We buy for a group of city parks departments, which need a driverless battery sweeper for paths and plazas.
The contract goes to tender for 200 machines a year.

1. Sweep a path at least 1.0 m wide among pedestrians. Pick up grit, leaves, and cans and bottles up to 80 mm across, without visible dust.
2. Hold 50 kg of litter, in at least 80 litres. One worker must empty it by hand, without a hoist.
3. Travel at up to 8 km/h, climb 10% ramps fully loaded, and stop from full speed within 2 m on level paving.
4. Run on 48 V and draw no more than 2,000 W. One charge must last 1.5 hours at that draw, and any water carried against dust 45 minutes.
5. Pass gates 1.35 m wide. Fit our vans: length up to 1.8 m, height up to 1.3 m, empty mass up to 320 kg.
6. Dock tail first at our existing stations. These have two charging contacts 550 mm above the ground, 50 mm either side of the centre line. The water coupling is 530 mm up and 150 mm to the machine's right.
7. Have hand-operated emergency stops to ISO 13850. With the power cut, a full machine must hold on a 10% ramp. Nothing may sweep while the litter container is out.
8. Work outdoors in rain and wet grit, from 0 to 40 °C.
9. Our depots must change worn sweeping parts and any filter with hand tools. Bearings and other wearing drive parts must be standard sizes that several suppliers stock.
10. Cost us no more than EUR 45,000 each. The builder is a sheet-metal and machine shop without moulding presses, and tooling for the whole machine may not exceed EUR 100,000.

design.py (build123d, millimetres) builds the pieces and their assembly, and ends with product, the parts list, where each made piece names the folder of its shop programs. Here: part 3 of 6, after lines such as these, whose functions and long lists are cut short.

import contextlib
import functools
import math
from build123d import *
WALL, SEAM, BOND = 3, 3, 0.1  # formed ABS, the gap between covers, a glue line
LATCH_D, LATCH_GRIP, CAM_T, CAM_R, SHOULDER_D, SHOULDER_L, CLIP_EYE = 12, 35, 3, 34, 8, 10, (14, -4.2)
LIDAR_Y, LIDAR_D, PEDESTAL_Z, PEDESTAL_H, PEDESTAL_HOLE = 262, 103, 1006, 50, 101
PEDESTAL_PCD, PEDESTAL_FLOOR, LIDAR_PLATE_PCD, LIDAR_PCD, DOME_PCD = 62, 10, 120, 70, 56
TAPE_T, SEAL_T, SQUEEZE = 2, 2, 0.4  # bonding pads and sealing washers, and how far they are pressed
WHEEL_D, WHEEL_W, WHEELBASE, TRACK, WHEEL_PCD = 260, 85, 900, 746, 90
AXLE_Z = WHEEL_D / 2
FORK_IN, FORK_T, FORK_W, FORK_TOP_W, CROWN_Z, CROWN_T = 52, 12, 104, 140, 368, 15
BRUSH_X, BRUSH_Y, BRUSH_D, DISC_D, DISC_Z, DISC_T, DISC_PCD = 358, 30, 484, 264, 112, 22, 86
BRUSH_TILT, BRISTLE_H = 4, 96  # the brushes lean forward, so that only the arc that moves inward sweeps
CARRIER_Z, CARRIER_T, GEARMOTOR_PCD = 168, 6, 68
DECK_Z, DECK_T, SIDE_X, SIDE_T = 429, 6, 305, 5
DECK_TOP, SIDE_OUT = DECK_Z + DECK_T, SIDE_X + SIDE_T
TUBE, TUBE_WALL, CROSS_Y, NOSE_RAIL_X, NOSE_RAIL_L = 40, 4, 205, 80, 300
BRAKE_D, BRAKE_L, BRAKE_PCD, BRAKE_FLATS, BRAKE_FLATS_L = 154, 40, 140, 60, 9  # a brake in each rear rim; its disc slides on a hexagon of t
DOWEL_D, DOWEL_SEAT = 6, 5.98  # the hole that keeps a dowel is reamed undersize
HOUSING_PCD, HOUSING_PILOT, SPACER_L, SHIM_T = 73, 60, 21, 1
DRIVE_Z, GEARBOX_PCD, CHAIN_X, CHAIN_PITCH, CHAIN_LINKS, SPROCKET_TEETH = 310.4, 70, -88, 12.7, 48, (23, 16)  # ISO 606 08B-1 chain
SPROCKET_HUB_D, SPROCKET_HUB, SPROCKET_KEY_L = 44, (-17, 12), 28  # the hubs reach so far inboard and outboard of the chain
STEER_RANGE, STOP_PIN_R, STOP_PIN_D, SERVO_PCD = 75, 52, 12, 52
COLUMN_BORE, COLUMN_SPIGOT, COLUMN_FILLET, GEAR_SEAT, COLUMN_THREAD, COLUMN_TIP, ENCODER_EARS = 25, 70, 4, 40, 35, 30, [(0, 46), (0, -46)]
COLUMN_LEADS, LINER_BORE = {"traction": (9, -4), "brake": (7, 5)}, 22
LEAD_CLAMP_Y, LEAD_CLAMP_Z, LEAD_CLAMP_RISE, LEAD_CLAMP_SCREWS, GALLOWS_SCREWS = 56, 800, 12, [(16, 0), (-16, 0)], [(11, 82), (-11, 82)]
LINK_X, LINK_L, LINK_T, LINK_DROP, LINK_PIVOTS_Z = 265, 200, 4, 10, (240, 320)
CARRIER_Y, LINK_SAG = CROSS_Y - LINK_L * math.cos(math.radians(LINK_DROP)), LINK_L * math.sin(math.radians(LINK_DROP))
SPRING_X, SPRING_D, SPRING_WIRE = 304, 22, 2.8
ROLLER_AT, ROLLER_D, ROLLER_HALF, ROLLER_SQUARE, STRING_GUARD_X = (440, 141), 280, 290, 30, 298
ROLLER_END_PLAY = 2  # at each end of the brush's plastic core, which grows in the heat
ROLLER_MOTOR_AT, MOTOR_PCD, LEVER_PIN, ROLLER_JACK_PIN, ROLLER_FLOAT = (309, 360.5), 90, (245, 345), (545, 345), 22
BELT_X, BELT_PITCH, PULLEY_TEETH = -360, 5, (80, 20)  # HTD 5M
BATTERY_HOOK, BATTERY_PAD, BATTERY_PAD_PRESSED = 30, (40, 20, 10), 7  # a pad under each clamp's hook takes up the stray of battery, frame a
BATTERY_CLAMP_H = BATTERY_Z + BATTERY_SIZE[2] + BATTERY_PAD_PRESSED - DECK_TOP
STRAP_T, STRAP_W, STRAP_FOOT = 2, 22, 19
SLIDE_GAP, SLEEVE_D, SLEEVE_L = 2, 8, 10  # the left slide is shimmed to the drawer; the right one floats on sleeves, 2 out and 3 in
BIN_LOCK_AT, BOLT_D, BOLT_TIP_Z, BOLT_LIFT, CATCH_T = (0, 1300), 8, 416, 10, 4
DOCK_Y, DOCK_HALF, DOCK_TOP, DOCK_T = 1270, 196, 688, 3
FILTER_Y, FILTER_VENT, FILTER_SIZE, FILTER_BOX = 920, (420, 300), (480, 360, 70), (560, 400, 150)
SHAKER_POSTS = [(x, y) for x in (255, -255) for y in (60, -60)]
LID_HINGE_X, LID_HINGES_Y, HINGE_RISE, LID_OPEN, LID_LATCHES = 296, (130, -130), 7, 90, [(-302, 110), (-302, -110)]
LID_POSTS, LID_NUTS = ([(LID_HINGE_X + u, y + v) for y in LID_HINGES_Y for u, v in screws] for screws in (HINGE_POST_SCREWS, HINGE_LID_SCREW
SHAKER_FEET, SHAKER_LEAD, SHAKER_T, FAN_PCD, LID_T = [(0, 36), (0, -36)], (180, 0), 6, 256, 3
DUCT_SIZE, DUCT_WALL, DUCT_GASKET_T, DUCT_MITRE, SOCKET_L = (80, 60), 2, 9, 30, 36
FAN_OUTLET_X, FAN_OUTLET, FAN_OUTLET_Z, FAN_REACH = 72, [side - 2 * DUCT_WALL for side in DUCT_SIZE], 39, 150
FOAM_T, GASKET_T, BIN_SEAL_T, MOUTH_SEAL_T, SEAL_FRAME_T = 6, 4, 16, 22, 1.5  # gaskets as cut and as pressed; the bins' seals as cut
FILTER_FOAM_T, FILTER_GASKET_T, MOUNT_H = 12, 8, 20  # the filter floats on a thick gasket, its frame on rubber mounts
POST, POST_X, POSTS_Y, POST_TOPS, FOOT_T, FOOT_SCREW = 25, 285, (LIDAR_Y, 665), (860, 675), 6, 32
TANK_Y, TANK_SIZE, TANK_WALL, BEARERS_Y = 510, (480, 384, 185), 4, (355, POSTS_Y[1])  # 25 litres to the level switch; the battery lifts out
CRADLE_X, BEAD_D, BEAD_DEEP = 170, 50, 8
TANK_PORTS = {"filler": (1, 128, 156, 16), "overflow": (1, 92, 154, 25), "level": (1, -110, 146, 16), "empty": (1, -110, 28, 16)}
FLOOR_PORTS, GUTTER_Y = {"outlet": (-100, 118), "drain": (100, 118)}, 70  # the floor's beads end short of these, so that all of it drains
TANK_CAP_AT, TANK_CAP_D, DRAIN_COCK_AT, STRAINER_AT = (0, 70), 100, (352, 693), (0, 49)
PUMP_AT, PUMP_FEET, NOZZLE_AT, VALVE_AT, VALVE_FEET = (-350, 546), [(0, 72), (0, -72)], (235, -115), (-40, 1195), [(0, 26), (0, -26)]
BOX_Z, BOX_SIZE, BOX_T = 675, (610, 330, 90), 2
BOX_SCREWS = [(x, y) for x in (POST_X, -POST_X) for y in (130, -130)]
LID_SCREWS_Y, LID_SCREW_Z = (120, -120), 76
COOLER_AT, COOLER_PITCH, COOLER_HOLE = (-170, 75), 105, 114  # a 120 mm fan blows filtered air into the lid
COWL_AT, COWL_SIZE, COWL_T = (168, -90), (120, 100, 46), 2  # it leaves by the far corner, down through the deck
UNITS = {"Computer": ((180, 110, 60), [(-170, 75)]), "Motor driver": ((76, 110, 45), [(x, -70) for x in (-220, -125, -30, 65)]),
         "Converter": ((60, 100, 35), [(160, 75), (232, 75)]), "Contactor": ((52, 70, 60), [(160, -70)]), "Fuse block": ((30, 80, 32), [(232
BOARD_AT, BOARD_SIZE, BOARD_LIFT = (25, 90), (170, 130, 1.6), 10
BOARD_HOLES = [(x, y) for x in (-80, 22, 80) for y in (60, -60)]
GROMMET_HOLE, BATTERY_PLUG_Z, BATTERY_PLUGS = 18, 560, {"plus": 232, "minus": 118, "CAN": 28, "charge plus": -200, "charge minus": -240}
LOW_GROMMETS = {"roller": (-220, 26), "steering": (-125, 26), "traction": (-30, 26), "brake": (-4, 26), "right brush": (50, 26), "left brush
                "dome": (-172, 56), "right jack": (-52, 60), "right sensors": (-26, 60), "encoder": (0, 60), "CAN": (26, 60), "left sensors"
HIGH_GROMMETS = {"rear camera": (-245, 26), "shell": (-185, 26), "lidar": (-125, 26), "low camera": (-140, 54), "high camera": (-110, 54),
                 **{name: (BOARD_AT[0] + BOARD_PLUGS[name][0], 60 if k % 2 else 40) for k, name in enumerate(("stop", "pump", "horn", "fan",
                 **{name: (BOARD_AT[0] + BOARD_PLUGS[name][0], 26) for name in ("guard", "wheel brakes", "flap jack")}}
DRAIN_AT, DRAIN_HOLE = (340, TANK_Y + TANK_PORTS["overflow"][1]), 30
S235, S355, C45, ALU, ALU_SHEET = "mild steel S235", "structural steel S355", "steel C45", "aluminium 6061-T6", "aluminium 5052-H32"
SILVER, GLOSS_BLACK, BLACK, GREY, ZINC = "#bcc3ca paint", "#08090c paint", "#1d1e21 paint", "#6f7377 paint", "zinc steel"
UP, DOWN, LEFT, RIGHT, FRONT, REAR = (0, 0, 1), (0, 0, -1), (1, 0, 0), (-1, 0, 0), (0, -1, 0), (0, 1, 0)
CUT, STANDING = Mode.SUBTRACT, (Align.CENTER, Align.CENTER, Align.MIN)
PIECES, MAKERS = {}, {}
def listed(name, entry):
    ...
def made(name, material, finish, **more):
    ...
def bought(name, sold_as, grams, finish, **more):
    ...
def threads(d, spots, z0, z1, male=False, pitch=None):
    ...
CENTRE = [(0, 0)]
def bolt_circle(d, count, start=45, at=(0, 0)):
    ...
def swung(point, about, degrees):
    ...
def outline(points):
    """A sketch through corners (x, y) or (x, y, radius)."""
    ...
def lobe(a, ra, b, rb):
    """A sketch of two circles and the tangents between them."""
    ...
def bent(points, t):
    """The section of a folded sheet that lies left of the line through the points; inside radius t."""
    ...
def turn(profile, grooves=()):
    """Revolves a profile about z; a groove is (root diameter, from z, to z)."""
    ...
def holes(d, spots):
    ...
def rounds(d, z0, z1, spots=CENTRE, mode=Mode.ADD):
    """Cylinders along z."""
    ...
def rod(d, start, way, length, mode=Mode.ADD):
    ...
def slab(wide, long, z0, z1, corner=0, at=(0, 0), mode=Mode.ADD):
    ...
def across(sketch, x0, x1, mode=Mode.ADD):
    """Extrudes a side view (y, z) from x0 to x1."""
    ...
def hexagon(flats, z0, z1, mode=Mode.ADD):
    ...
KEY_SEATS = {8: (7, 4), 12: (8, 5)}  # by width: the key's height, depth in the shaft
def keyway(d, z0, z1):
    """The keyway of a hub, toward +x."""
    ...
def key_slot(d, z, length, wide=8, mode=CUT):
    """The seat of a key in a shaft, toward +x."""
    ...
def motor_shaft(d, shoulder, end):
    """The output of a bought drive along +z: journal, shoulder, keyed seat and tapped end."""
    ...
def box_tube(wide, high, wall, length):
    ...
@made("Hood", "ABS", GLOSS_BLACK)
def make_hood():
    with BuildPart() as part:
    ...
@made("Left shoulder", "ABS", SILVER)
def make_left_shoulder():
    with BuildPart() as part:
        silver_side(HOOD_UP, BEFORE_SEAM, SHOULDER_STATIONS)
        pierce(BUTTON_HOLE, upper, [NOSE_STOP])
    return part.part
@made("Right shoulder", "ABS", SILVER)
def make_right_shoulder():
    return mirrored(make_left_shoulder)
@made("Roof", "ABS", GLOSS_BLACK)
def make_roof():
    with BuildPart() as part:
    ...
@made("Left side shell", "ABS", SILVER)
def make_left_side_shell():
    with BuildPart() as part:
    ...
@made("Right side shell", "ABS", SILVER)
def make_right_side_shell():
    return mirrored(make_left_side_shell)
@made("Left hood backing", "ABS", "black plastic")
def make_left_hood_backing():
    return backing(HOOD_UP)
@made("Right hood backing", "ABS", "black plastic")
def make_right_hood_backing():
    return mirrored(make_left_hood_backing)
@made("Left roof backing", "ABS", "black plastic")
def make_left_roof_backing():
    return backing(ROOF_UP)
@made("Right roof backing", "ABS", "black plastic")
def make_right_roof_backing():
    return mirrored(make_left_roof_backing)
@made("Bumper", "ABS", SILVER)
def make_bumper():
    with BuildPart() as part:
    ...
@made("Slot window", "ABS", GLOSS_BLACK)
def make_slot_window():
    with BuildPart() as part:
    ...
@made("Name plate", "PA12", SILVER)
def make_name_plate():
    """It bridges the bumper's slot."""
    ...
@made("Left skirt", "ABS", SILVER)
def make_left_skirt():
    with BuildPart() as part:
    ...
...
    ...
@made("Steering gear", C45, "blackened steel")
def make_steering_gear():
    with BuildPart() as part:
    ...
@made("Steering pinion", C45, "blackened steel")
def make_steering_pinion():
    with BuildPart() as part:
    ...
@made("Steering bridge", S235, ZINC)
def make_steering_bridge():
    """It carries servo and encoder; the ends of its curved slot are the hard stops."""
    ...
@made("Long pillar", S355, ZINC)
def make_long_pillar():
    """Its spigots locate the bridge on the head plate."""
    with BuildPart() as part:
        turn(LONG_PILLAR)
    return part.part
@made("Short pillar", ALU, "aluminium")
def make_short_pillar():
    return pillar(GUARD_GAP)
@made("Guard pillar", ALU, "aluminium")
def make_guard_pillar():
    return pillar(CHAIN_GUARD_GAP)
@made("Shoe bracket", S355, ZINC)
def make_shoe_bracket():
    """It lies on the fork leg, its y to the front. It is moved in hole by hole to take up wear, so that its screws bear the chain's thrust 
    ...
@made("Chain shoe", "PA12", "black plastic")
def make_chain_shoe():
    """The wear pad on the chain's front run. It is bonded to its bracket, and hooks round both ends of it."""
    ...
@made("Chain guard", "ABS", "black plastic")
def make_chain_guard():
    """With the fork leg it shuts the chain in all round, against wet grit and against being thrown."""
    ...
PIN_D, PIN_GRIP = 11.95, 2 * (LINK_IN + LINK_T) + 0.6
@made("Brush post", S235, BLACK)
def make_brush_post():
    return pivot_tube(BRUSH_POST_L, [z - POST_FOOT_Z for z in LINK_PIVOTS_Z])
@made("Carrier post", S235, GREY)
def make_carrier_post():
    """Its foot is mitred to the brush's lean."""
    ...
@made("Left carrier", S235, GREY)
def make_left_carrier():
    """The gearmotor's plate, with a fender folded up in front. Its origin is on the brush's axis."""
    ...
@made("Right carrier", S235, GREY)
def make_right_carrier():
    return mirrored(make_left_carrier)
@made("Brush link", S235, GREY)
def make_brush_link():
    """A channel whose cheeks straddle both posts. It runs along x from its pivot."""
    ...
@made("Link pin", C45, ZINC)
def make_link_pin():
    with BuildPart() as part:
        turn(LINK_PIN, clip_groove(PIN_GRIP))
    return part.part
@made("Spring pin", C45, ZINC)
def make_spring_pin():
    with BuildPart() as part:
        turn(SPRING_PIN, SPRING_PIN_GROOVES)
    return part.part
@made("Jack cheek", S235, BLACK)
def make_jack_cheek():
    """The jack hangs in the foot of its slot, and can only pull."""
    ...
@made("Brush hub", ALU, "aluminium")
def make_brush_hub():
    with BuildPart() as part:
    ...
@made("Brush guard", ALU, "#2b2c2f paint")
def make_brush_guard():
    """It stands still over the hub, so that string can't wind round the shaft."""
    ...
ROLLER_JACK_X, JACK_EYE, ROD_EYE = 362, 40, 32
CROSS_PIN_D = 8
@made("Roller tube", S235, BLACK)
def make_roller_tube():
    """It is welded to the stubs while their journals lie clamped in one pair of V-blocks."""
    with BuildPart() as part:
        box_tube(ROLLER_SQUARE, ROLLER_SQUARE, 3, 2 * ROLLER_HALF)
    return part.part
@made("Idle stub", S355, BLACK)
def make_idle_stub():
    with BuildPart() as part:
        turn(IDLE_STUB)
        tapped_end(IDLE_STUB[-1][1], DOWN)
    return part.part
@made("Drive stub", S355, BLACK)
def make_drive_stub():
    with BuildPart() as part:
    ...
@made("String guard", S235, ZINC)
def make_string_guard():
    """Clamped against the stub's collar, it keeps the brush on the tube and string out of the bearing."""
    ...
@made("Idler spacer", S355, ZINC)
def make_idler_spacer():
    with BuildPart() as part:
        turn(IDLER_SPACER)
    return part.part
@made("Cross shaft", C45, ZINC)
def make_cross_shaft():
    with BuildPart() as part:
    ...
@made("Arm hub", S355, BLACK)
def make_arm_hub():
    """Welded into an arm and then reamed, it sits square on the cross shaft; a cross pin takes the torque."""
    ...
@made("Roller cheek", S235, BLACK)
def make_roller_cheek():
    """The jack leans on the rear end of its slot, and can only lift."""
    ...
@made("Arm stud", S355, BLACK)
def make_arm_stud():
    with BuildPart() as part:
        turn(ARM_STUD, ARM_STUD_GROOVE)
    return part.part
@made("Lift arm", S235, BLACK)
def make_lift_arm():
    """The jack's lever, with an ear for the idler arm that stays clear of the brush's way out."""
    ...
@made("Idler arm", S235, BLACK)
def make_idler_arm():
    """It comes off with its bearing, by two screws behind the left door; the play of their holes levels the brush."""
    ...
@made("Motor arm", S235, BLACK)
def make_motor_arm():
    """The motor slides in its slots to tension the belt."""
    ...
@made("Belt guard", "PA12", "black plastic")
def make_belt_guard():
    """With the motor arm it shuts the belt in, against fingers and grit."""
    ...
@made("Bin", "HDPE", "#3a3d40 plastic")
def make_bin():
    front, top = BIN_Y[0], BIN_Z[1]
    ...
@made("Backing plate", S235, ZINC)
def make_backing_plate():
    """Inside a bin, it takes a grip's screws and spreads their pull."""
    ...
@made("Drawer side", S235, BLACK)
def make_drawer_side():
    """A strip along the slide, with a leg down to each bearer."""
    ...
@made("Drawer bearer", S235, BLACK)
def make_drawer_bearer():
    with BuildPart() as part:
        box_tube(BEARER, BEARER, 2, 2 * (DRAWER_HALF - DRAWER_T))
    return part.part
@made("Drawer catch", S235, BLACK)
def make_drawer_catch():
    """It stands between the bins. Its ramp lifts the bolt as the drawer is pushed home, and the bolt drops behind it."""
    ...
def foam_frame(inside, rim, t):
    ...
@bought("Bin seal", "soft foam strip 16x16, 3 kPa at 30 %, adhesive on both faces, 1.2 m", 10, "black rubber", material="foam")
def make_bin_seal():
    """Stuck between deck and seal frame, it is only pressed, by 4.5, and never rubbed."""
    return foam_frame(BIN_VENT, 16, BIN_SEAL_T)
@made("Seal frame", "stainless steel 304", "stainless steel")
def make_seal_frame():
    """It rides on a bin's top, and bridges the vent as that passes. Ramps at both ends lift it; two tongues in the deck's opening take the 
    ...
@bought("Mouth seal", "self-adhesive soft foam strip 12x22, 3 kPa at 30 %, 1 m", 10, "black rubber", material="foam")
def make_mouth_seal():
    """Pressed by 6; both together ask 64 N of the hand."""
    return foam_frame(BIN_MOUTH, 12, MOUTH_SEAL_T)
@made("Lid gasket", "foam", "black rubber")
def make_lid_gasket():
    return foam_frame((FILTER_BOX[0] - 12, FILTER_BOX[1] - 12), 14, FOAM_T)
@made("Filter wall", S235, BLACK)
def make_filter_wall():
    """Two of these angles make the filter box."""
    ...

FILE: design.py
@made("Filter lid", ALU_SHEET, "aluminium")
def make_filter_lid():
    """It swings up to the left with fan and shaker on it, and the filter lifts out."""
    left, right = LID_HINGE_X - 4, LID_LATCHES[0][0] - 14
    with BuildPart() as part:
        slab(left - right, FILTER_BOX[1] + 16, 0, LID_T, 10, ((left + right) / 2, 0))
        rounds(120, 0, LID_T, mode=CUT)
        rounds(6.6, 0, LID_T, SHAKER_POSTS, CUT)
        rounds(LATCH_D + 0.5, 0, LID_T, LID_LATCHES, CUT)
        rounds(GROMMET_HOLE, 0, LID_T, [SHAKER_LEAD], CUT)
        rounds(8.7, 0, LID_T, bolt_circle(FAN_PCD, 4, 0) + LID_NUTS, CUT)
    return part.part


@made("Lid keeper", S235, BLACK)
def make_lid_keeper():
    """Welded to the filter box; a latch's cam turns in under it."""
    with BuildPart() as part:
        extrude(outline([(0, -12), (38, -12, 8), (38, 12, 8), (0, 12)]), LINK_T)
    return part.part


LID_Z = FILTER_BOX[2] + GASKET_T
LID_POST_L = LID_Z + LID_T


@made("Lid post", S235, BLACK)
def make_lid_post():
    """Welded into the deck, flush below. It carries a hinge, at a height that leaves the gasket pressed by a third."""
    with BuildPart() as part:
        rounds(14, -DECK_T, LID_POST_L)
        rod(6, (0, 0, LID_POST_L), DOWN, 13, CUT)
        rod(5, (0, 0, LID_POST_L), DOWN, 17, CUT)
    return part.part


@made("Filter peg", S235, BLACK)
def make_filter_peg():
    """Six of them, welded into the deck, place the filter over the vents."""
    with BuildPart() as part:
        rounds(14, -DECK_T, 30)
    return part.part


@made("Shaker frame", ALU, "aluminium")
def make_shaker_frame():
    """It hangs from the lid on rubber mounts, and presses the filter on its gasket."""
    with BuildPart() as part:
        with BuildSketch():
            RectangleRounded(FILTER_SIZE[0] + 60, FILTER_SIZE[1] + 26, 15)
            with GridLocations(250, 180, 2, 2):
                RectangleRounded(200, 140, 15, mode=CUT)
            holes(6, SHAKER_POSTS)
            holes(5, SHAKER_FEET)
        extrude(amount=SHAKER_T)
    return part.part


DUCT_L, MITRE_PLANE = DOCK_Y - DOCK_T - SOCKET_L - FILTER_Y - FAN_REACH, Plane.XY.rotated((DUCT_MITRE, 0, 0))


@made("Exhaust duct", "aluminium 6063-T6", "aluminium")
def make_exhaust_duct():
    """Bonded over the fan's outlet. As the lid shuts, its mitred end comes down on the socket's gasket."""
    with BuildPart() as part:
        slab(*DUCT_SIZE, -SOCKET_L, DUCT_L + 20, DUCT_WALL)
        slab(*FAN_OUTLET, -SOCKET_L, DUCT_L + 20, mode=CUT)
        split(bisect_by=MITRE_PLANE, keep=Keep.TOP)
    return part.part


@made("Duct socket", "PA12", "black plastic")
def make_duct_socket():
    """Bonded behind the dock plate's grille."""
    with BuildPart() as part:
        slab(DUCT_SIZE[0] + 12, DUCT_SIZE[1] + 12, BOND - SOCKET_L, SOCKET_L, 6)
        slab(*FAN_OUTLET, -SOCKET_L, SOCKET_L, mode=CUT)
        split(bisect_by=MITRE_PLANE.offset(-FOAM_T), keep=Keep.BOTTOM)
    return part.part


@made("Duct gasket", "foam", "black rubber")
def make_duct_gasket():
    return foam_frame((DUCT_SIZE[0] - 10, DUCT_SIZE[1] - 4), 12, DUCT_GASKET_T)

@made("Battery clamp", S235, ZINC)
def make_battery_clamp():
    """It stands on the deck and hooks over the battery."""
    with BuildPart() as part:
        across(bent([(-11, 0), (STRAP_FOOT, 0), (STRAP_FOOT, BATTERY_CLAMP_H), (STRAP_FOOT + BATTERY_HOOK, BATTERY_CLAMP_H)], LID_T), -20, 20)
        rounds(6.6, 0, LID_T, mode=CUT)
    return part.part


@bought("Battery pad", "self-adhesive firm EPDM foam pad 40x20x10, 170 kPa at 30 %", 3, "black rubber", material="foam")
def make_battery_pad():
    with BuildPart() as part:
        slab(*BATTERY_PAD[:2], -BATTERY_PAD[2], 0)
    return part.part


@made("Tank strap", S235, ZINC)
def make_tank_strap():
    half, high = TANK_SIZE[0] / 2, TANK_SIZE[2] + STRAP_T
    tip = half + STRAP_FOOT + 11
    with BuildPart() as part:
        across(bent([(-tip, 0), (-half, 0), (-half, high), (half, high), (half, 0), (tip, 0)], STRAP_T), -STRAP_W / 2, STRAP_W / 2)
        rounds(5.5, 0, STRAP_T, [(0, half + STRAP_FOOT), (0, -half - STRAP_FOOT)], CUT)
    return part.part


@made("Tank cradle", S235, ZINC)
def make_tank_cradle():
    """The heads of its screws lie in a bead of the tank."""
    half = TANK_SIZE[1] / 2 + STRAP_T + 1.5
    with BuildPart() as part:
        across(bent([(-half, 45), (-half, 0), (half, 0), (half, 45)], STRAP_T), -40, 40)
        rounds(5.5, 0, STRAP_T, [(0, y - TANK_Y) for y in BEARERS_Y], CUT)
    return part.part


def bead(x, z, y0, y1, r):
    """A groove along y with round ends."""
    with BuildSketch(Plane.XY.offset(z), mode=Mode.PRIVATE) as half:
        add(lobe((x, y0), r, (x, y1), r))
        split(bisect_by=Plane.YZ.offset(x))
    revolve(half.sketch, Axis((x, 0, z), REAR), mode=CUT)


def tank_body(depth=0):
    (_, long, high), r = TANK_SIZE, BEAD_D / 2 + depth
    low, top, screw_y = BEAD_DEEP - BEAD_D / 2, high - BEAD_DEEP + BEAD_D / 2, BEARERS_Y[1] - TANK_Y
    with BuildPart() as part:
        slab(TANK_SIZE[0] - 2 * depth, long - 2 * depth, depth, high - depth)
        fillet(part.edges(), 16 - depth)
        for x in (-CRADLE_X, -50, 50, CRADLE_X):
            bead(x, low, -long, GUTTER_Y, r)
            bead(x, top, -long, long if abs(x) == CRADLE_X else TANK_CAP_AT[1] - 80, r)
        for x in (-CRADLE_X, CRADLE_X):
            bead(x, low, screw_y, long, r)
    return part.part


@made("Water tank", "HDPE", "white plastic")
def make_water_tank():
    with BuildPart() as part:
        add(tank_body())
        add(tank_body(TANK_WALL), mode=CUT)
        for side, y, z, d in TANK_PORTS.values():
            rod(d, (side * TANK_SIZE[0] / 2, y, z), (-side, 0, 0), TANK_WALL, CUT)
        rounds(16, 0, TANK_WALL, FLOOR_PORTS.values(), CUT)
        rounds(TANK_CAP_D, TANK_SIZE[2] - TANK_WALL, TANK_SIZE[2], [TANK_CAP_AT], CUT)
    return part.part


# ---------------------------------------------------------------- Upper frame and electronics box
FRAME_FOOT_TOP, RAIL_L, SIDE_RAIL_L = DECK_TOP + FOOT_T, 2 * POST_X - POST, POSTS_Y[1] - POSTS_Y[0] - POST
FRONT_POST_L, REAR_POST_L, MAST_L = POST_TOPS[0] - FRAME_FOOT_TOP, POST_TOPS[1] - FRAME_FOOT_TOP, PEDESTAL_Z - FOOT_T - POST_TOPS[0]
STRAP_X = TANK_SIZE[0] / 2 + STRAP_FOOT
BEARER_NUTS_X = (-STRAP_X, -CRADLE_X, CRADLE_X, STRAP_X)


def frame_tube(length, nuts=(), cable_ways=()):
    """A tube of the upper frame, with holes for M5 rivet nuts in its +y wall."""
    with BuildPart() as part:
        box_tube(POST, POST, 2.5, length)
        for z in nuts:
            rod(7, (0, 0, z), REAR, POST, CUT)
        for z in cable_ways:
            rod(12, (0, -POST, z), REAR, 2 * POST, CUT)
    return part.part


@made("Front post", S235, BLACK)
def make_front_post():
    return frame_tube(FRONT_POST_L, sorted({BOX_Z + y - FRAME_FOOT_TOP for _, y in BOX_SCREWS}))


@made("Rear post", S235, BLACK)
def make_rear_post():
    return frame_tube(REAR_POST_L)


@made("Side rail", S235, BLACK)
def make_side_rail():
    return frame_tube(SIDE_RAIL_L)


@made("Cross rail", S235, BLACK)
def make_cross_rail():
    return frame_tube(RAIL_L, cable_ways=[RAIL_L / 2])


@made("Tank bearer", S235, BLACK)
def make_tank_bearer():
    return frame_tube(RAIL_L, [RAIL_L / 2 + x for x in BEARER_NUTS_X])


@made("Mast", S235, BLACK)
def make_mast():
    return frame_tube(MAST_L)


@made("Frame foot", S235, BLACK)
def make_frame_foot():
    with BuildPart() as part:
        slab(40, 2 * FOOT_SCREW + 24, 0, FOOT_T, 6)
        rounds(6.6, 0, FOOT_T, [(0, FOOT_SCREW), (0, 0), (0, -FOOT_SCREW)], CUT)  # the middle one drains the post
    return part.part


@made("Mast plate", S235, BLACK)
def make_mast_plate():
    with BuildPart() as part:
        rounds(90, 0, FOOT_T)
        rounds(16, 0, FOOT_T, mode=CUT)
        rounds(5.5, 0, FOOT_T, PEDESTAL_SCREWS, CUT)
        rounds(DOWEL_SEAT, 0, FOOT_T, PEDESTAL_DOWELS, CUT)
    return part.part


def unit_ears(name):
    """Where the copies of a unit are screwed to the box."""
    (_, long, _), spots = UNITS[name]
    return [(x, y + s * (long / 2 + 7)) for x, y in spots for s in (1, -1)]


@made("Electronics box", ALU_SHEET, "aluminium")
def make_electronics_box():
    """Its corners are closed with sealant"""
    x, y, deep, t = BOX_SIZE[0] / 2, BOX_SIZE[1] / 2, BOX_SIZE[2], BOX_T
    with BuildPart() as part:
        across(bent([(-y, deep), (-y, 0), (y, 0), (y, deep)], t), 2.5 * t - x, x - 2.5 * t)
        extrude(Plane.XZ * bent([(-x, deep), (-x, 0), (x, 0), (x, deep)], t), y - 2.5 * t, both=True)
        rounds(5.5, 0, t, BOX_SCREWS, CUT)
        rounds(5.4, 0, t, [ear for name in UNITS for ear in unit_ears(name)], CUT)
        rounds(4.2, 0, t, [(BOARD_AT[0] + u, BOARD_AT[1] + v) for u, v in BOARD_HOLES], CUT)
        for s, row in ((-1, LOW_GROMMETS), (1, HIGH_GROMMETS)):
            with Locations(*(Plane(origin=(u, s * y, w), z_dir=REAR) for u, w in row.values())):
                Cylinder(GROMMET_HOLE / 2, 3 * t, mode=CUT)
        for v in LID_SCREWS_Y:
            rod(5.4, (-x, v, LID_SCREW_Z), LEFT, 2 * x, CUT)
    return part.part


COOLER_SCREWS = [(u * COOLER_PITCH / 2, v * COOLER_PITCH / 2) for u in (1, -1) for v in (1, -1)]
COWL_DROP = BOX_Z + COWL_AT[1] - DECK_TOP - 1
COWL_SCREWS = [(u * (COWL_SIZE[0] / 2 + 12), v * (COWL_SIZE[1] / 2 - 12)) for u in (1, -1) for v in (1, -1)]


@made("Box lid", ALU_SHEET, "aluminium")
def make_box_lid():
    x, deep = BOX_SIZE[0] / 2, BOX_SIZE[2] + GASKET_T
    with BuildPart() as part:
        extrude(Plane.XZ * bent([(-x, deep - 28), (-x, deep), (x, deep), (x, deep - 28)], BOX_T), BOX_SIZE[1] / 2 + 5, both=True)
        for v in LID_SCREWS_Y:
            rod(4.5, (-x - BOX_T, v, LID_SCREW_Z), LEFT, 2 * (x + BOX_T), CUT)
        slab(COWL_SIZE[0] + 12, COWL_DROP, deep, LID_OUT, 4, (COWL_AT[0], COWL_AT[1] - COWL_DROP / 2))
        rounds(COOLER_HOLE, deep, LID_OUT, [COOLER_AT], CUT)
        with BuildSketch(Plane.XY.offset(deep)), Locations(COWL_AT), GridLocations(0, 12, 1, 8):
            SlotOverall(COWL_SIZE[0] - 4, 8)
        extrude(amount=BOX_T, mode=CUT)
        for middle, screws in ((COOLER_AT, COOLER_SCREWS), (COWL_AT, COWL_SCREWS)):
            with Locations(middle):
                rounds(5.4, deep, LID_OUT, screws, CUT)
    return part.part


@made("Air cowl", ALU_SHEET, "aluminium")
def make_air_cowl():
    """With a tongue of the lid it leads the box's warm air down to an opening in the deck, out of the hood."""
    x, y, deep, t = COWL_SIZE[0] / 2, COWL_SIZE[1] / 2, COWL_SIZE[2], COWL_T
    with BuildPart() as part:
        extrude(Plane.XZ.offset(COWL_DROP) * bent([(-x - 19, 0), (-x, 0), (-x, deep), (x, deep), (x, 0), (x + 19, 0)], t), COWL_DROP + y - 1.5 * t, dir=REAR)
        across(bent([(0, deep), (y, deep), (y, 0.5)], t), 1.5 * t - x, x - 1.5 * t)
        rounds(4.5, 0, t, COWL_SCREWS, CUT)
    return part.part


@made("Box gasket", "foam", "black rubber")
def make_box_gasket():
    return foam_frame((BOX_SIZE[0] - 21, BOX_SIZE[1] - 12), 10, FOAM_T)


@made("Controller board", "FR4", "#1c6b3a plastic")
def make_controller_board():
    with BuildPart() as part:
        slab(*BOARD_SIZE[:2], 0, BOARD_SIZE[2])
        rounds(3.2, 0, BOARD_SIZE[2], BOARD_HOLES, CUT)
    return part.part


# ---------------------------------------------------------------- Standard parts
HEADS = {"ISO4762": {3: (5.5, 3, 2.5), 4: (7, 4, 3), 5: (8.5, 5, 4), 6: (10, 6, 5), 8: (13, 8, 6)},
         "ISO7380": {4: (7.6, 2.2, 2.5), 5: (9.5, 2.75, 3), 6: (10.5, 3.3, 4), 8: (14, 4.4, 5)}}  # across, high, key


def standard(name, code, maker, *sizes, **more):
    if name not in PIECES:
        listed(name, {"bought": code, **more})(functools.partial(maker, *sizes))
    return name


def make_screw(norm, d, length):
    head, high, key = HEADS[norm][d]
    with BuildPart() as part:
        top = [(head, high, 0.1 * high)] if norm == "ISO4762" else [(head, 0.15 * high), (0.8 * head, 0.65 * high), (0.5 * head, high)]
        turn([(0, -length), (d, -length, 0.1 * d), (d, 0), (head, 0), *top, (0, high)])
        hexagon(key, 0.45 * high, high, CUT)
    return part.part


def make_round(profile):
    with BuildPart() as part:
        turn(profile)
    return part.part


def make_ring(bore, d, high):
    return make_round([(bore, 0), (d, 0), (d, high), (bore, high)])


def make_nut(d, flats, high):
    with BuildPart() as part:
        turn([(d, 0), (1.16 * flats, 0, min(0.08 * flats, high / 3)), (1.16 * flats, high, min(0.08 * flats, high / 3)), (d, high)])
        hexagon(flats, 0, high, Mode.INTERSECT)
    return part.part


def make_shaft_nut(d, outer, high):
    with BuildPart() as part:
        turn([(d, 0), (outer, 0, 1), (outer, 7, 0.5), (outer - 5, 7), (outer - 5, high, 1), (d, high)])
        with PolarLocations(outer / 2, 4):
            Box(4, 4, 7, align=STANDING, mode=CUT)
    return part.part


def make_clip():
    with BuildPart() as part:
        with BuildSketch():
            Circle(9.25)
            holes(9, CENTRE)
            add(outline([(0, 3.8), (3, 3.8), (10, 5), (10, -5), (3, -3.8), (0, -3.8)]), mode=CUT)
        extrude(amount=1.1)
    return part.part


def make_key(length, wide):
    with BuildPart() as part:
        key_slot(0, 0, length, wide, Mode.ADD)
    return part.part


def screw(d, length):
    return standard(f"Screw M{d}x{length}", f"ISO4762 M{d}x{length}", make_screw, "ISO4762", d, length)


def button(d, length):
    return standard(f"Button screw M{d}x{length}", f"ISO7380 M{d}x{length}", make_screw, "ISO7380", d, length)


def make_square_key():
    with BuildPart() as part:
        slab(7, 8, -SPROCKET_KEY_L / 2, SPROCKET_KEY_L / 2, at=(-0.5, 0))
    return part.part


def key(length, wide=8):
    return standard(f"Key {wide}x{length}", f"parallel key DIN 6885 A {wide}x{KEY_SEATS[wide][0]}x{length}", make_key, length, wide, finish="steel", material=C45)


standard("Sprocket key", "parallel key DIN 6885 B 8x7x28", make_square_key, finish="steel", material=C45)
standard("Inner ring", "BEARING 6205-2RS", make_ring, 25, 33.6, 15, finish="steel", grams=45)
standard("Outer ring", "BEARING 6205-2RS", make_ring, 34.2, 52, 15, finish="steel", grams=83)
standard("Roller inner ring", "self-aligning ball bearing 2205-2RS, 25x52x18", make_ring, 25, 33.6, 18, finish="steel", grams=55)
standard("Roller outer ring", "self-aligning ball bearing 2205-2RS, 25x52x18", make_ring, 33.7, 52, 18, finish="steel", grams=105)
standard("Bearing cone", "tapered roller bearing 32011, 55x90x23", make_ring, 55, 74.5, 23, finish="steel", grams=350)
standard("Bearing cup", "tapered roller bearing 32011, 55x90x23", make_ring, 74.6, 90, 23, finish="steel", grams=210)
standard("Axle nut", "self-locking shaft nut GUK M20x1 with nylon insert", make_shaft_nut, 20, 32, 9.6, finish=ZINC, threads=threads(20, CENTRE, 0, 9.6, pitch=1))
standard("Column nut", "self-locking shaft nut GUK M35x1.5 with nylon insert", make_shaft_nut, COLUMN_THREAD, 50, 11.3, finish=ZINC, threads=threads(COLUMN_THREAD, CENTRE, 0, 11.3, pitch=1.5))
standard("Lock nut M5", "ISO7040 M5", make_nut, 5, 8, 6.2)
standard("Rivet nut M5", "blind rivet nut M5, knurled, flush head", make_round, [(5, -11), (7.05, -11, 0.4), (7.05, 0), (5, 0)], finish=ZINC, threads=threads(5, CENTRE, 0, -11))
standard("Wide washer M8", "large washer DIN 9021 8.4x24x2", make_ring, 8.4, 24, 2, finish=ZINC)
standard("Wide washer M5", "large washer DIN 9021 5.3x15x1.2", make_ring, 5.3, 15, 1.2, finish=ZINC)
standard("Slide shim", "spacing washer 5.3x20x2", make_ring, 5.3, 20, SLIDE_GAP, finish=ZINC)
standard("Slide sleeve", "stainless spacer sleeve 5.2x8x10", make_ring, 5.2, SLEEVE_D, SLEEVE_L, finish="stainless steel")
standard("Column washer", "support washer DIN 988 S 35x45x2.5", make_ring, 35.1, 45, 2.5, finish="steel", material=C45)
standard("Shim", "shim ring 25x33x1", make_ring, 25.1, 33, SHIM_T, finish="steel", material=C45)
standard("Dowel", "hardened dowel pin ISO 8734 6x16", make_round, [(0, 0), (DOWEL_D + 0.01, 0, 0.6), (DOWEL_D + 0.01, 16, 0.6), (0, 16)], finish="steel", material=C45)
standard("Cross pin", "heavy spring pin ISO 8752 8x45", make_round, [(5, -22.5), (CROSS_PIN_D + 0.04, -22.5, 0.8), (CROSS_PIN_D + 0.04, 22.5, 0.8), (5, 22.5)], finish="blackened steel", material="spring steel")
standard("Washer M6", "ISO7089 M6", make_ring, 6.4, 12, 1.6)
standard("End washer M8", "shaft end washer 8.4x32x3", make_ring, 8.4, 32, 3, finish=ZINC)
standard("End washer M6", "shaft end washer 6.4x25x2", make_ring, 6.4, 25, 2, finish=ZINC)
standard("Clip", "DIN6799 9", make_clip)
standard("Clinch nut M4", "CLINCH M4", make_round, [(4, -0.9), (5.4, -0.9), (5.4, 0), (7.9, 0), (7.9, 2), (4, 2)])
standard("Clinch nut M6", "CLINCH M6", make_round, [(6, -0.9), (8.7, -0.9), (8.7, 0), (11, 0), (11, 4), (6, 4)])
standard("Standoff", "STANDOFF M3x10", make_ring, 3, 4.2, BOARD_LIFT)
standard("Stop pin", "hardened grooved pin ISO 8740 12x36", make_round, [(0, 0), (STOP_PIN_D + 0.08, 0, 1), (STOP_PIN_D + 0.08, 36, 1), (0, 36)], finish="steel", material=C45)
standard("Lower dust ring", "greased felt ring 92x106x14", make_ring, 92, 106, 14, finish="#8a8578 plastic", material="felt")
standard("Upper dust ring", "greased felt ring 78x108x16", make_ring, 78, 108, 16, finish="#8a8578 plastic", material="felt")
standard("Set screw", "ISO4026 M3x4", make_round, [(0, -4), (3, -4, 0.5), (3, 0, 0.3), (0, 0)])
standard("Panel nut M12", "panel nut M12x1", make_nut, 12, 16, 4, finish="brass", threads=threads(12, CENTRE, 0, 4, pitch=1))
standard("Insert M6", "INSERT M6x12", make_round, [(6, -12), (7, -12), (7, 0), (6, 0)])
standard("Panel nut M16", "panel nut M16x1.5", make_nut, 16, 22, 5, finish="brass", threads=threads(16, CENTRE, 0, 5, pitch=1.5))
standard("Panel nut M22", "panel nut M22x1.5", make_nut, 22, 27, 5, finish="black plastic", threads=threads(22, CENTRE, 0, 5, pitch=1.5))
standard("Link bush", "flanged polymer plain bearing 12x14x5", make_round, [(12.03, 0.05), (20, 0.05), (20, 1), (14.05, 1), (14.05, 1 + LINK_T, 0.3), (12.03, 1 + LINK_T)], finish="black plastic", material="acetal (POM)")


def make_pad():
    with BuildPart() as part:
        slab(30, 26, 0, TAPE_T, 3)
    return part.part


def make_grommet(sheet, hole=GROMMET_HOLE):
    return make_round([(hole - 7, -2), (hole + 2.5, -2, 1), (hole + 2.5, 0), (hole, 0), (hole, sheet), (hole + 5, sheet), (hole + 5, sheet + 2, 1), (hole - 7, sheet + 2)])


standard("Box grommet", "cable grommet 18x2", make_grommet, BOX_T, finish="black rubber", material="rubber EPDM")
standard("Bonding pad", "bed of elastic structural polyurethane adhesive 30x26x2, 2.5 MPa in shear, to 90 C", make_pad, finish="black rubber", material="rubber")  # on primed faces, cured in a jig
standard("Seal washer M12", "sealing washer 12x19x2", make_ring, 12.2, 19, SEAL_T, finish="black rubber", material="rubber EPDM")
standard("Seal washer M16", "sealing washer 16x24x2", make_ring, 16.2, 24, SEAL_T, finish="black rubber", material="rubber EPDM")
standard("Seal washer M22", "sealing washer 22x30x2", make_ring, 22.2, 30, SEAL_T, finish="black rubber", material="rubber EPDM")
standard("Buffer", "rubber washer 7x22x2", make_ring, 7, 22, TAPE_T, finish="black rubber", material="rubber EPDM")
standard("Lid grommet", "cable grommet 18x3", make_grommet, LID_T, finish="black rubber", material="rubber EPDM")

standard("Mast grommet", "push-in cable grommet 20", make_round, [(10, -8), (15.6, -8, 1), (15.6, 0.5), (20.2, 0.5, 0.5), (20.2, PEDESTAL_FLOOR), (26, PEDESTAL_FLOOR), (26, PEDESTAL_FLOOR + 2, 1), (10, PEDESTAL_FLOOR + 2)], finish="black rubber", material="rubber EPDM")
standard("Rail bush", "push-in cable grommet with sleeve 12x28", make_round, [(7, -28), (12.2, -28, 1), (12.2, 0), (17, 0), (17, 2, 0.5), (7, 2)], finish="black rubber", material="rubber EPDM")
standard("Drain grommet", "hose grommet 30x6", make_grommet, DECK_T, DRAIN_HOLE, finish="black rubber", material="rubber EPDM")
standard("Deck grommet", "cable grommet 18x6", make_grommet, DECK_T, finish="black rubber", material="rubber EPDM")

# ---------------------------------------------------------------- Bought units
WHEEL = "solid rubber wheel 260x85 on a steel rim, 200 kg"
SIDE_BRUSH = "side brush 480, PP bristles in a PP disc"
TRACTION = "brushless gear motor 48 V 800 W from 3000 to 6000 rpm, planetary gearbox 25:1 with tapered output bearings for 4 kN, spring brake and encoder"
WHEEL_BRAKE = "flat spring-applied brake 154x40, 60 N m, released by 24 V 20 W or by two screws, sealed, disc with hexagon bore 60"
SERVO = "servo motor 48 V 200 W with planetary reducer 25:1"
GEARMOTOR = "brushless gear motor 48 V 90 W, gearbox 25:1"
ROLLER_MOTOR = "brushless motor 48 V 800 W 2400 rpm"
JACK = "linear actuator 24 V 30 W 750 N, stroke 150, self-locking lead screw, end switches and potentiometer"
BLOWER = "radial fan with motor 24 V 80 W"
ENCODER = "absolute hollow-shaft encoder 78, bore 30, with spring tether, CAN"
BIN_LOCK = "flanged index plunger with a key lock in its knob, return spring and a contact that is closed with the bolt down, pin 8, stroke 10"
SLIDE = "telescopic ball slide 76x19x700, full extension, with end stops, 180 kg a pair"
LIDAR = "16-line lidar 12 V 9 W"
PANEL_FILTER = "pleated polyester panel filter 480x360x70 with gasket"
FLAP_JACK = "sealed in-line linear actuator 24 V 24 W 150 N, 60 mm/s, stroke 75, self-locking, with end switches"
JACK_SHUT, FLAP_JACK_SHUT = 260, 204


@bought("Tyre", WHEEL, 3900, "black rubber", material="rubber NR")
def make_tyre():
    r, half = WHEEL_D / 2, WHEEL_W / 2
    with BuildPart() as part:
        revolve(Plane.XZ * outline([(85, 4 - half), (100, -half, 20), (r, -half, 20), (r, half, 20), (100, half, 20), (85, half - 4)]), Axis.Z)
        for z in (-16, 0, 16):
            revolve(Plane.XZ * outline([(r - 4, z - 1.5), (r + 1, z - 2.5), (r + 1, z + 2.5), (r - 4, z + 1.5)]), Axis.Z, mode=CUT)
        with Locations((0, 0, half - 6), (0, 0, 6 - half)), PolarLocations(r - 3, 24):
            Box(14, 5, 24, mode=CUT)
    return part.part


@bought("Rim", WHEEL, 1900, BLACK, material=S235)
def make_rim():
    with BuildPart() as part:
        turn([(66.2, 0), (162, 0), (162, -38), (170, -38), (170, 38), (162, 38), (162, 5), (66.2, 5)])
        rounds(9, 0, 5, bolt_circle(WHEEL_PCD, 5), CUT)
    return part.part


BRAKE_DISC_D, BRAKE_DISC_Z = 126, (31, 37)


@bought("Wheel brake", WHEEL_BRAKE, 2900, "blackened steel")
def make_wheel_brake():
    """Magnet, armature and cover plate. Its bore sits on the stub axle's flange."""
    low, high = BRAKE_DISC_Z[0] - 0.15, BRAKE_DISC_Z[1] + 0.15
    with BuildPart() as part:
        turn([(90.1, 0, 0.5), (BRAKE_D, 0, 0.5), (BRAKE_D, BRAKE_L, 1), (68, BRAKE_L), (68, high), (BRAKE_DISC_D + 2, high), (BRAKE_DISC_D + 2, low), (90.1, low)])
        rounds(6.2, 0, BRAKE_L, bolt_circle(BRAKE_PCD, 3, 90), CUT)
    return part.part


@bought("Brake disc", WHEEL_BRAKE, 180, "steel")
def make_brake_disc():
    with BuildPart() as part:
        rounds(BRAKE_DISC_D, *BRAKE_DISC_Z)
        hexagon(BRAKE_FLATS + 0.1, *BRAKE_DISC_Z, CUT)
    return part.part


@bought("Brush disc", SIDE_BRUSH, 900, "#77777a plastic", material="PP")
def make_brush_disc():
    with BuildPart() as part:
        turn([(50.2, 0), (DISC_D, 0, 2), (DISC_D, DISC_T, 3), (50.2, DISC_T)])
        rounds(9, 0, DISC_T, bolt_circle(DISC_PCD, 3), CUT)
    return part.part


@bought("Bristles", SIDE_BRUSH, 900, "#2c313b plastic", material="PP")
def make_bristles():
    tufts, low = 64, -BRISTLE_H
    with BuildPart() as part:
        for z, d in ((0, DISC_D - 16), (low + 16, BRUSH_D), (low, BRUSH_D - 44)):
            with BuildSketch(Plane.XY.offset(z)):
                add(outline([swung((d / 2 * (0.955 if k % 2 else 1), 0), (0, 0), 180 * k / tufts) for k in range(2 * tufts)]))
        loft(ruled=True)
        with Locations((0, 0, low)):
            Cone(165, 85, -low, align=STANDING, mode=CUT)
    return part.part


@bought("Roller shell", "roller brush 280x570, PP bristles in a PP core with a square bore of 30", 3800, "#2c313b plastic", material="PP")
def make_roller_shell():
    """It lies along z. A bottle or can nests between its eight rows."""
    half, core, tufts, tip = ROLLER_HALF - 6, STRING_GUARD_X - ROLLER_END_PLAY, 14, ROLLER_D / 2 - 0.2
    pitch = 2 * half / tufts
    comb = [(r, (k + along) * pitch - half) for k in range(tufts) for r, along in ((47, 0.25), (tip, 0.04), (tip, 0.96), (47, 0.75))]
    with BuildPart() as part:
        rounds(90, -core, core)
        for angle in range(0, 360, 45):
            extrude(Plane.XZ.rotated((0, 0, angle)) * outline([(40, comb[0][1]), *comb, (40, comb[-1][1])]), 5, both=True)
        slab(ROLLER_SQUARE + 0.5, ROLLER_SQUARE + 0.5, -core, core, mode=CUT)
    return part.part


@bought("Traction motor", TRACTION, 6830, BLACK, threads=threads(6, bolt_circle(GEARBOX_PCD, 4), 0, -14))
def make_traction_motor():
    with BuildPart() as part:
        turn([(0, -118), (80, -118), (80, 0, 1), (50, 0), (50, 4, 0.5), (25.1, 4), (25.1, -20.1), (0, -20.1)])
        slab(80, 80, -224, -118, 12)
        turn([(0, -274), (60, -274, 4), (60, -258), (76, -258, 2), (76, -224), (0, -224)])  # brake and encoder
        slab(20, 24, -176, -146, 3, (49, 0))  # sockets
        rounds(6, -14, 0, bolt_circle(GEARBOX_PCD, 4), CUT)
    return part.part


TRACTION_END = -SPROCKET_OUT - 0.5 - FORK_IN


@bought("Traction shaft", TRACTION, 170, "steel", threads=threads(6, CENTRE, TRACTION_END, TRACTION_END - 18))
def make_traction_shaft():
    with BuildPart() as part:
        motor_shaft(20, -SPROCKET_IN - FORK_IN, TRACTION_END)
    return part.part


@bought("Steering servo", SERVO, 2300, BLACK, threads=threads(5, bolt_circle(SERVO_PCD, 4), 0, -12))
def make_steering_servo():
    with BuildPart() as part:
        turn([(0, -75), (62, -75), (62, 0, 1), (40, 0), (40, 3, 0.5), (19.1, 3), (19.1, -20.1), (0, -20.1)])
        slab(60, 60, -165, -75, 8)
        rounds(54, -190, -165)
        rounds(5, -12, 0, bolt_circle(SERVO_PCD, 4), CUT)
    return part.part


@bought("Servo shaft", SERVO, 100, "steel", threads=threads(6, CENTRE, 37.5, 19.5))
def make_servo_shaft():
    with BuildPart() as part:
        motor_shaft(14, 16, 37.5)
    return part.part


@bought("Brush motor", GEARMOTOR, 3100, "#4b4e52 paint", threads=threads(6, bolt_circle(GEARMOTOR_PCD, 4), 0, -14))
def make_brush_motor():
    with BuildPart() as part:
        slab(80, 80, -55, 0, 9)  # the gearbox, with its four screws
        rounds(8.5, -60, -55, bolt_circle(90, 4))
        turn([(0, -145), (74, -145, 4), (74, 0), (40, 0), (40, 4, 0.5), (0, 4)])
        rounds(20.1, -20.1, 4, mode=CUT)
        rounds(6, -14, 0, bolt_circle(GEARMOTOR_PCD, 4), CUT)
    return part.part


@bought("Brush shaft", GEARMOTOR, 110, "steel", threads=threads(6, CENTRE, 38.5, 20.5))
def make_brush_shaft():
    with BuildPart() as part:
        motor_shaft(15, 12, 38.5)
    return part.part


@bought("Roller motor", ROLLER_MOTOR, 5950, BLACK, threads=threads(6, bolt_circle(MOTOR_PCD, 4, 15), 0, -10))
def make_roller_motor():
    with BuildPart() as part:
        turn([(0, -185), (88, -185, 5), (88, -10), (106, -10), (106, 0, 1), (70, 0), (70, 3, 0.5), (21.1, 3), (21.1, -20.1), (0, -20.1)])
        rounds(6, -12, 0, bolt_circle(MOTOR_PCD, 4, 15), CUT)
    return part.part


@bought("Roller motor shaft", ROLLER_MOTOR, 150, "steel", threads=threads(6, CENTRE, 46.5, 28.5))
def make_roller_motor_shaft():
    with BuildPart() as part:
        motor_shaft(16, 21, 46.5)
    return part.part


SPROCKET_R = [count * CHAIN_PITCH / 2 / math.pi for count in SPROCKET_TEETH]
CHAIN_CENTRES = DRIVE_Z - AXLE_Z


def chain_rollers():
    """The rollers' places, the axle at the origin and the motor on +x."""
    big, small = SPROCKET_R
    lean = math.asin((big - small) / CHAIN_CENTRES)
    wrap, run, places = big * (math.pi / 2 + lean), CHAIN_CENTRES * math.cos(lean), []
    for s in (k * CHAIN_PITCH for k in range(CHAIN_LINKS // 2 + 1)):
        if s < wrap:
            places.append((-big * math.cos(s / big), big * math.sin(s / big)))
        elif s < wrap + run:
            places.append((big * math.sin(lean) + (s - wrap) * math.cos(lean), big * math.cos(lean) - (s - wrap) * math.sin(lean)))
        else:
            left = (CHAIN_LINKS / 2 * CHAIN_PITCH - s) / small
            places.append((CHAIN_CENTRES + small * math.cos(left), small * math.sin(left)))
    return places + [(x, -y) for x, y in places[1:-1]]


def sprocket(count, r, bore):
    with BuildPart() as part:
        with BuildSketch():
            Circle(r + 3)
            with PolarLocations(0, count, 180):
                add(lobe((r, 0), 4.3, (r + 5, 0), 6.6), mode=CUT)
        extrude(amount=3.5, both=True)
        rounds(SPROCKET_HUB_D, *SPROCKET_HUB)
        rounds(bore, *SPROCKET_HUB, mode=CUT)
        keyway(bore, *SPROCKET_HUB)
    return part.part


@bought("Axle sprocket", "sprocket 08B, 23 teeth, bore 25 with keyway", 490, "steel", material=C45)
def make_axle_sprocket():
    return sprocket(SPROCKET_TEETH[0], SPROCKET_R[0], 25)


@bought("Motor sprocket", "sprocket 08B, 16 teeth, bore 20 with keyway", 350, "steel", material=C45)
def make_motor_sprocket():
    return sprocket(SPROCKET_TEETH[1], SPROCKET_R[1], 20)


@bought("Chain", "roller chain 08B, 48 links, riveted endless", 420, "blackened steel")
def make_chain():
    """17 over its pins. It is closed on its sprockets with a riveted link, and has no clip."""
    with BuildPart() as part:
        with BuildSketch(Plane.XY.offset(3.9), Plane.XY.offset(-6.9)):
            for grow, mode in ((5.5, Mode.ADD), (-5.5, CUT)):
                add(lobe((0, 0), SPROCKET_R[0] + grow, (CHAIN_CENTRES, 0), SPROCKET_R[1] + grow), mode=mode)
        extrude(amount=3, dir=UP)
        rounds(8.5, -3.9, 3.9, chain_rollers())
        rounds(4.5, -8.5, 8.5, chain_rollers())
    return part.part


PULLEY_R = [count * BELT_PITCH / 2 / math.pi - 0.6 for count in PULLEY_TEETH]


def pulley(r, bore, hub):
    with BuildPart() as part:
        rounds(2 * r, -11, 11)  # teeth
        for z in (-13, 11):
            rounds(2 * r + 8, z, z + 2)
        rounds(33, -hub, -11)
        rounds(bore, -hub, 13, mode=CUT)
        keyway(bore, -hub, 13)
    return part.part


@bought("Roller pulley", "timing pulley HTD 5M, 80 teeth, bore 25 with keyway", 760, "aluminium", material=ALU)
def make_roller_pulley():
    return pulley(PULLEY_R[0], 25, 20)


@bought("Motor pulley", "timing pulley HTD 5M, 20 teeth, bore 16 with keyway", 120, "steel", material=C45)
def make_motor_pulley():
    return pulley(PULLEY_R[1], 16, 13)


@bought("Belt", "timing belt HTD 770-5M-20", 60, "black rubber", material="rubber CR")
def make_belt():
    with BuildPart() as part:
        for grow, mode in ((2.5, Mode.ADD), (0, CUT)):
            extrude(lobe(ROLLER_AT, PULLEY_R[0] + grow, ROLLER_MOTOR_AT, PULLEY_R[1] + grow), 10, both=True, mode=mode)
    return part.part


@bought("Jack", JACK, 1060, "aluminium")
def make_jack():
    """The actuator's case, from its rear eye down."""
    with BuildPart() as part:
        rod(24, (-JACK_EYE / 2, 0, 0), LEFT, JACK_EYE)
        slab(22, 20, -16, 0)
        slab(38, 80, -60, -16, 12, (0, 21))
        rounds(32, 25 - JACK_SHUT, -60)
        rounds(36, -130, -60, [(0, 41)])
        rounds(22.1, 25 - JACK_SHUT, -60, mode=CUT)
        rod(12.05, (-JACK_EYE / 2, 0, 0), LEFT, JACK_EYE, CUT)
    return part.part


@bought("Jack rod", JACK, 250, "steel")
def make_jack_rod():
    with BuildPart() as part:
        rod(24, (-ROD_EYE / 2, 0, 0), LEFT, ROD_EYE)
        rounds(22, 0, JACK_SHUT - 60)
        rod(12.05, (-ROD_EYE / 2, 0, 0), LEFT, ROD_EYE, CUT)
    return part.part


@bought("Flap jack", FLAP_JACK, 480, "aluminium")
def make_flap_jack():
    with BuildPart() as part:
        rod(22, (-JACK_EYE / 2, 0, 0), LEFT, JACK_EYE)
        turn([(0, 0), (18, 0), (18, -16), (36, -16, 2), (36, -85, 2), (26, -85), (26, 20 - FLAP_JACK_SHUT, 1), (16.1, 20 - FLAP_JACK_SHUT), (16.1, -80), (0, -80)])
        rod(12.05, (-JACK_EYE / 2, 0, 0), LEFT, JACK_EYE, CUT)
    return part.part


@bought("Flap jack rod", FLAP_JACK, 110, "steel")
def make_flap_jack_rod():
    with BuildPart() as part:
        rod(22, (-JACK_EYE / 2, 0, 0), LEFT, JACK_EYE)
        rounds(16, 0, FLAP_JACK_SHUT - 80)
        rod(12.05, (-JACK_EYE / 2, 0, 0), LEFT, JACK_EYE, CUT)
    return part.part


SPRING_ENDS = (CARRIER_Y, LINK_PIVOTS_Z[0] - LINK_SAG), (CROSS_Y, LINK_PIVOTS_Z[1])


@bought("Brush spring", "stainless tension spring 2.8x22x160 with eyes, 1.7 N/mm", 140, "stainless steel", material="stainless spring steel 301")
def make_brush_spring():
    """Stretched from 160 to 240 across the links, it bears 50 of the brush unit's 90 N."""
    long, r = math.dist(*SPRING_ENDS), (SPRING_D - SPRING_WIRE) / 2
    eye = r - (SPRING_WIRE + PIN_D) / 2
    with BuildPart() as part:
        turn([(2 * r - SPRING_WIRE, eye + r), (SPRING_D, eye + r), (SPRING_D, long - eye - r), (2 * r - SPRING_WIRE, long - eye - r)])
        for z, root in ((eye, eye + r + 1), (long - eye, long - eye - r - 1)):
            with Locations(Plane(origin=(0, 0, z), z_dir=LEFT)):
                Torus(r, SPRING_WIRE / 2)
            rod(SPRING_WIRE, (-r, 0, root), LEFT, 2 * r)
    return part.part


@bought("Lead clamp", "twin cable clamp for 9 and 7, PA with rubber inserts, for two screws M5", 18, "black plastic")
def make_lead_clamp():
    with BuildPart() as part:
        slab(44, 20, 0, 20, 4)
        rounds(5.5, 0, 20, LEAD_CLAMP_SCREWS, CUT)
        for d, x in COLUMN_LEADS.values():
            rod(d, (x, -10, LEAD_CLAMP_RISE), REAR, 20, CUT)
    return part.part


@bought("Encoder", ENCODER, 280, "aluminium")
def make_encoder():
    with BuildPart() as part:
        slab(10, 104, 0, 2, 4)
        rounds(78, 2, 23)
        rounds(COLUMN_TIP + 8.1, 0, 23, mode=CUT)
        rounds(4.5, 0, 2, ENCODER_EARS, CUT)
    return part.part


@bought("Encoder hub", ENCODER, 40, "steel", threads=[{"male": False, "d": 3, "pitch": 0.5, "from": [COLUMN_TIP / 2 + 4, 0, 27], "to": [COLUMN_TIP / 2, 0, 27]}])
def make_encoder_hub():
    with BuildPart() as part:
        add(make_ring(COLUMN_TIP, COLUMN_TIP + 8, 31))
        rod(3, (0, 0, 27), LEFT, COLUMN_TIP, CUT)
    return part.part


@bought("Fan", BLOWER, 2600, "black plastic")
def make_fan():
    (wide, high), x, z = FAN_OUTLET, FAN_OUTLET_X, FAN_OUTLET_Z
    with BuildPart() as part:
        turn([(120, 0), (FAN_PCD + 22, 0), (FAN_PCD + 22, 4), (226, 4), (226, 80, 8), (84, 80), (84, 140, 4), (0, 140), (0, 110.1), (10.1, 110.1), (10.1, 77), (220, 77, 6), (220, 4), (120, 4)])
        slab(wide - 2 * BOND, FAN_REACH, z - high / 2 + BOND, z + high / 2 - BOND, at=(x, FAN_REACH / 2))
        slab(wide - 6, FAN_REACH, z - high / 2 + 3, z + high / 2 - 3, at=(x, FAN_REACH / 2 + 1), mode=CUT)
        with Locations((x, FAN_REACH - 2, z)), GridLocations(10, 0, 6, 1):  # finger guard in the outlet
            Box(2, 4, high - 2)
        rounds(220, 4, 70, mode=CUT)
        rounds(6.6, 0, 4, bolt_circle(FAN_PCD, 4, 0), CUT)
    return part.part


@bought("Impeller", BLOWER, 500, "aluminium")
def make_impeller():
    with BuildPart() as part:
        turn([(0, 64), (190, 64), (190, 67), (10, 67), (10, 110), (0, 110)])
        with Locations((0, 0, 10)), PolarLocations(72, 9):
            Box(48, 2, 54, rotation=(0, 0, 45), align=STANDING)
    return part.part


@bought("Filter", PANEL_FILTER, 2200, "#e4dfcf plastic")
def make_filter():
    wide, long, high = FILTER_SIZE
    with BuildPart() as part:
        slab(wide, long, 0, high, 6)
        for shift, z in ((-6, -3), (6, 3)):
            with Locations((shift, 0, z)), GridLocations(24, 1, 17, 1):
                Box(10, FILTER_VENT[1], high, align=STANDING, mode=CUT)
    return part.part


standard("Filter gasket", PANEL_FILTER, foam_frame, (FILTER_VENT[0] + 16, FILTER_VENT[1] + 16), 14, FILTER_FOAM_T, finish="black rubber", material="foam", grams=20)
standard("Shaker mount", "rubber-metal mount 20x20, 40 Shore, with stud and nut M6", make_round, [(0, -10), (6, -10, 0.6), (6, 0), (20, 0), (20, MOUNT_H), (6, MOUNT_H), (6, MOUNT_H - 8), (0, MOUNT_H - 8)],
         finish="black rubber", grams=18, threads=threads(6, CENTRE, 0, -10, True) + threads(6, CENTRE, MOUNT_H, MOUNT_H - 8))


@bought("Shaker", "vibration motor 24 V 30 W", 900, GREY)
def make_shaker():
    with BuildPart() as part:
        slab(44, 90, 0, 5, 5)
        rod(50, (-55, 0, 28), LEFT, 110)
        rounds(5.5, 0, 5, SHAKER_FEET, CUT)
    return part.part


@bought("Pump", "diaphragm water pump 24 V 25 W with a bypass at 2 bar", 650, "black plastic", threads=threads(16, [STRAINER_AT], 60, 48, pitch=1.5))
def make_pump():
    with BuildPart() as part:
        slab(56, 162, 0, 5, 6)
        rod(52, (0, -58, 29), REAR, 78)
        slab(56, 40, 5, 60, 6, (0, 40))
        rounds(16, 48, 60, [STRAINER_AT], CUT)
        rounds(5.5, 0, 5, PUMP_FEET, CUT)
    return part.part


@bought("Fill valve", "solenoid water valve 24 V 8 W, normally shut, with a flow limiter of 6 L/min", 160, "black plastic")
def make_fill_valve():
    with BuildPart() as part:
        slab(30, 66, 0, 5, 4)
        slab(30, 34, 5, 66, 4)
        rod(16, (-30, 0, 15), LEFT, 60)
        rod(7, (-30, 0, 15), LEFT, 60, CUT)
        rounds(5.5, 0, 5, VALVE_FEET, CUT)
    return part.part


DRAIN_COCK, COCK_PLUG_Z = "brass plug cock, bore 7, with a bulkhead spout M16 and a lever", 17


@bought("Drain cock", DRAIN_COCK, 90, "brass", threads=threads(16, CENTRE, 0, -26, True, 1.5))
def make_drain_cock():
    with BuildPart() as part:
        turn([(0, -26), (16, -26, 1), (16, 0), (10, 0), (10, 48, 0.5), (0, 48)])
        slab(24, 24, 0, 2 * COCK_PLUG_Z, 4)
        rounds(7, -26, 48, mode=CUT)
        rod(14.1, (-9.1, 0, COCK_PLUG_Z), LEFT, 18.2, CUT)
        rod(8.1, (0, 0, COCK_PLUG_Z), LEFT, 12, CUT)
    return part.part


@bought("Cock plug", DRAIN_COCK, 25, "#c0281e plastic")
def make_cock_plug():
    """Shut: its bore and its lever lie across the flow."""
    with BuildPart() as part:
        rod(14, (-9, 0, COCK_PLUG_Z), LEFT, 18)
        rod(8, (0, 0, COCK_PLUG_Z), LEFT, 28)
        across(lobe((0, COCK_PLUG_Z), 7, (28, COCK_PLUG_Z), 4), 28, 32)
        rod(7, (0, -8, COCK_PLUG_Z), REAR, 16, CUT)
    return part.part


@bought("Cooling fan", "filter fan 120, 24 V 6 W, 100 m3/h", 320, "black plastic")
def make_cooling_fan():
    with BuildPart() as part:
        slab(120, 120, 0, 4, 6)
        rounds(119, 4, 38)
        rounds(COOLER_HOLE, 0, 36, mode=CUT)
        with BuildSketch(Plane.XY.offset(36)):
            Circle(COOLER_HOLE / 2)
            with GridLocations(9, 0, 12, 1):
                Rectangle(2, 120, mode=CUT)
        extrude(amount=2, mode=CUT)
        rounds(48, 0, 38)
        rounds(4.5, 0, 4, COOLER_SCREWS, CUT)
    return part.part


@bought("Shell plug", "hybrid plug and socket for two antenna and two camera leads, with a base to stick on", 60, "black plastic")
def make_shell_plug():
    with BuildPart() as part:
        slab(44, 40, -24, 0, 5)
    return part.part


@bought("Bin lock", BIN_LOCK, 120, "zinc steel")
def make_bin_lock():
    with BuildPart() as part:
        slab(68, 26, 0, 5, 4)
        rounds(20, 5, 34)
        slab(16, 14, 5, 30, 2, (0, -12))  # the contact
        rounds(BOLT_D + 0.1, 0, 34, mode=CUT)
        rounds(12.2, 8, 11 + BOLT_LIFT, mode=CUT)
        rounds(5.5, 0, 5, LOCK_FEET, CUT)
    return part.part


@bought("Bin bolt", BIN_LOCK, 35, "blackened steel")
def make_bin_bolt():
    tip = BOLT_TIP_Z - DECK_TOP
    return make_round([(0, tip), (BOLT_D, tip, 1.5), (BOLT_D, 8), (12, 8), (12, 11), (BOLT_D, 11), (BOLT_D, 35), (16, 35), (16, 48), (30, 52), (30, 62, 3), (14, 62), (14, 60), (0, 60)])
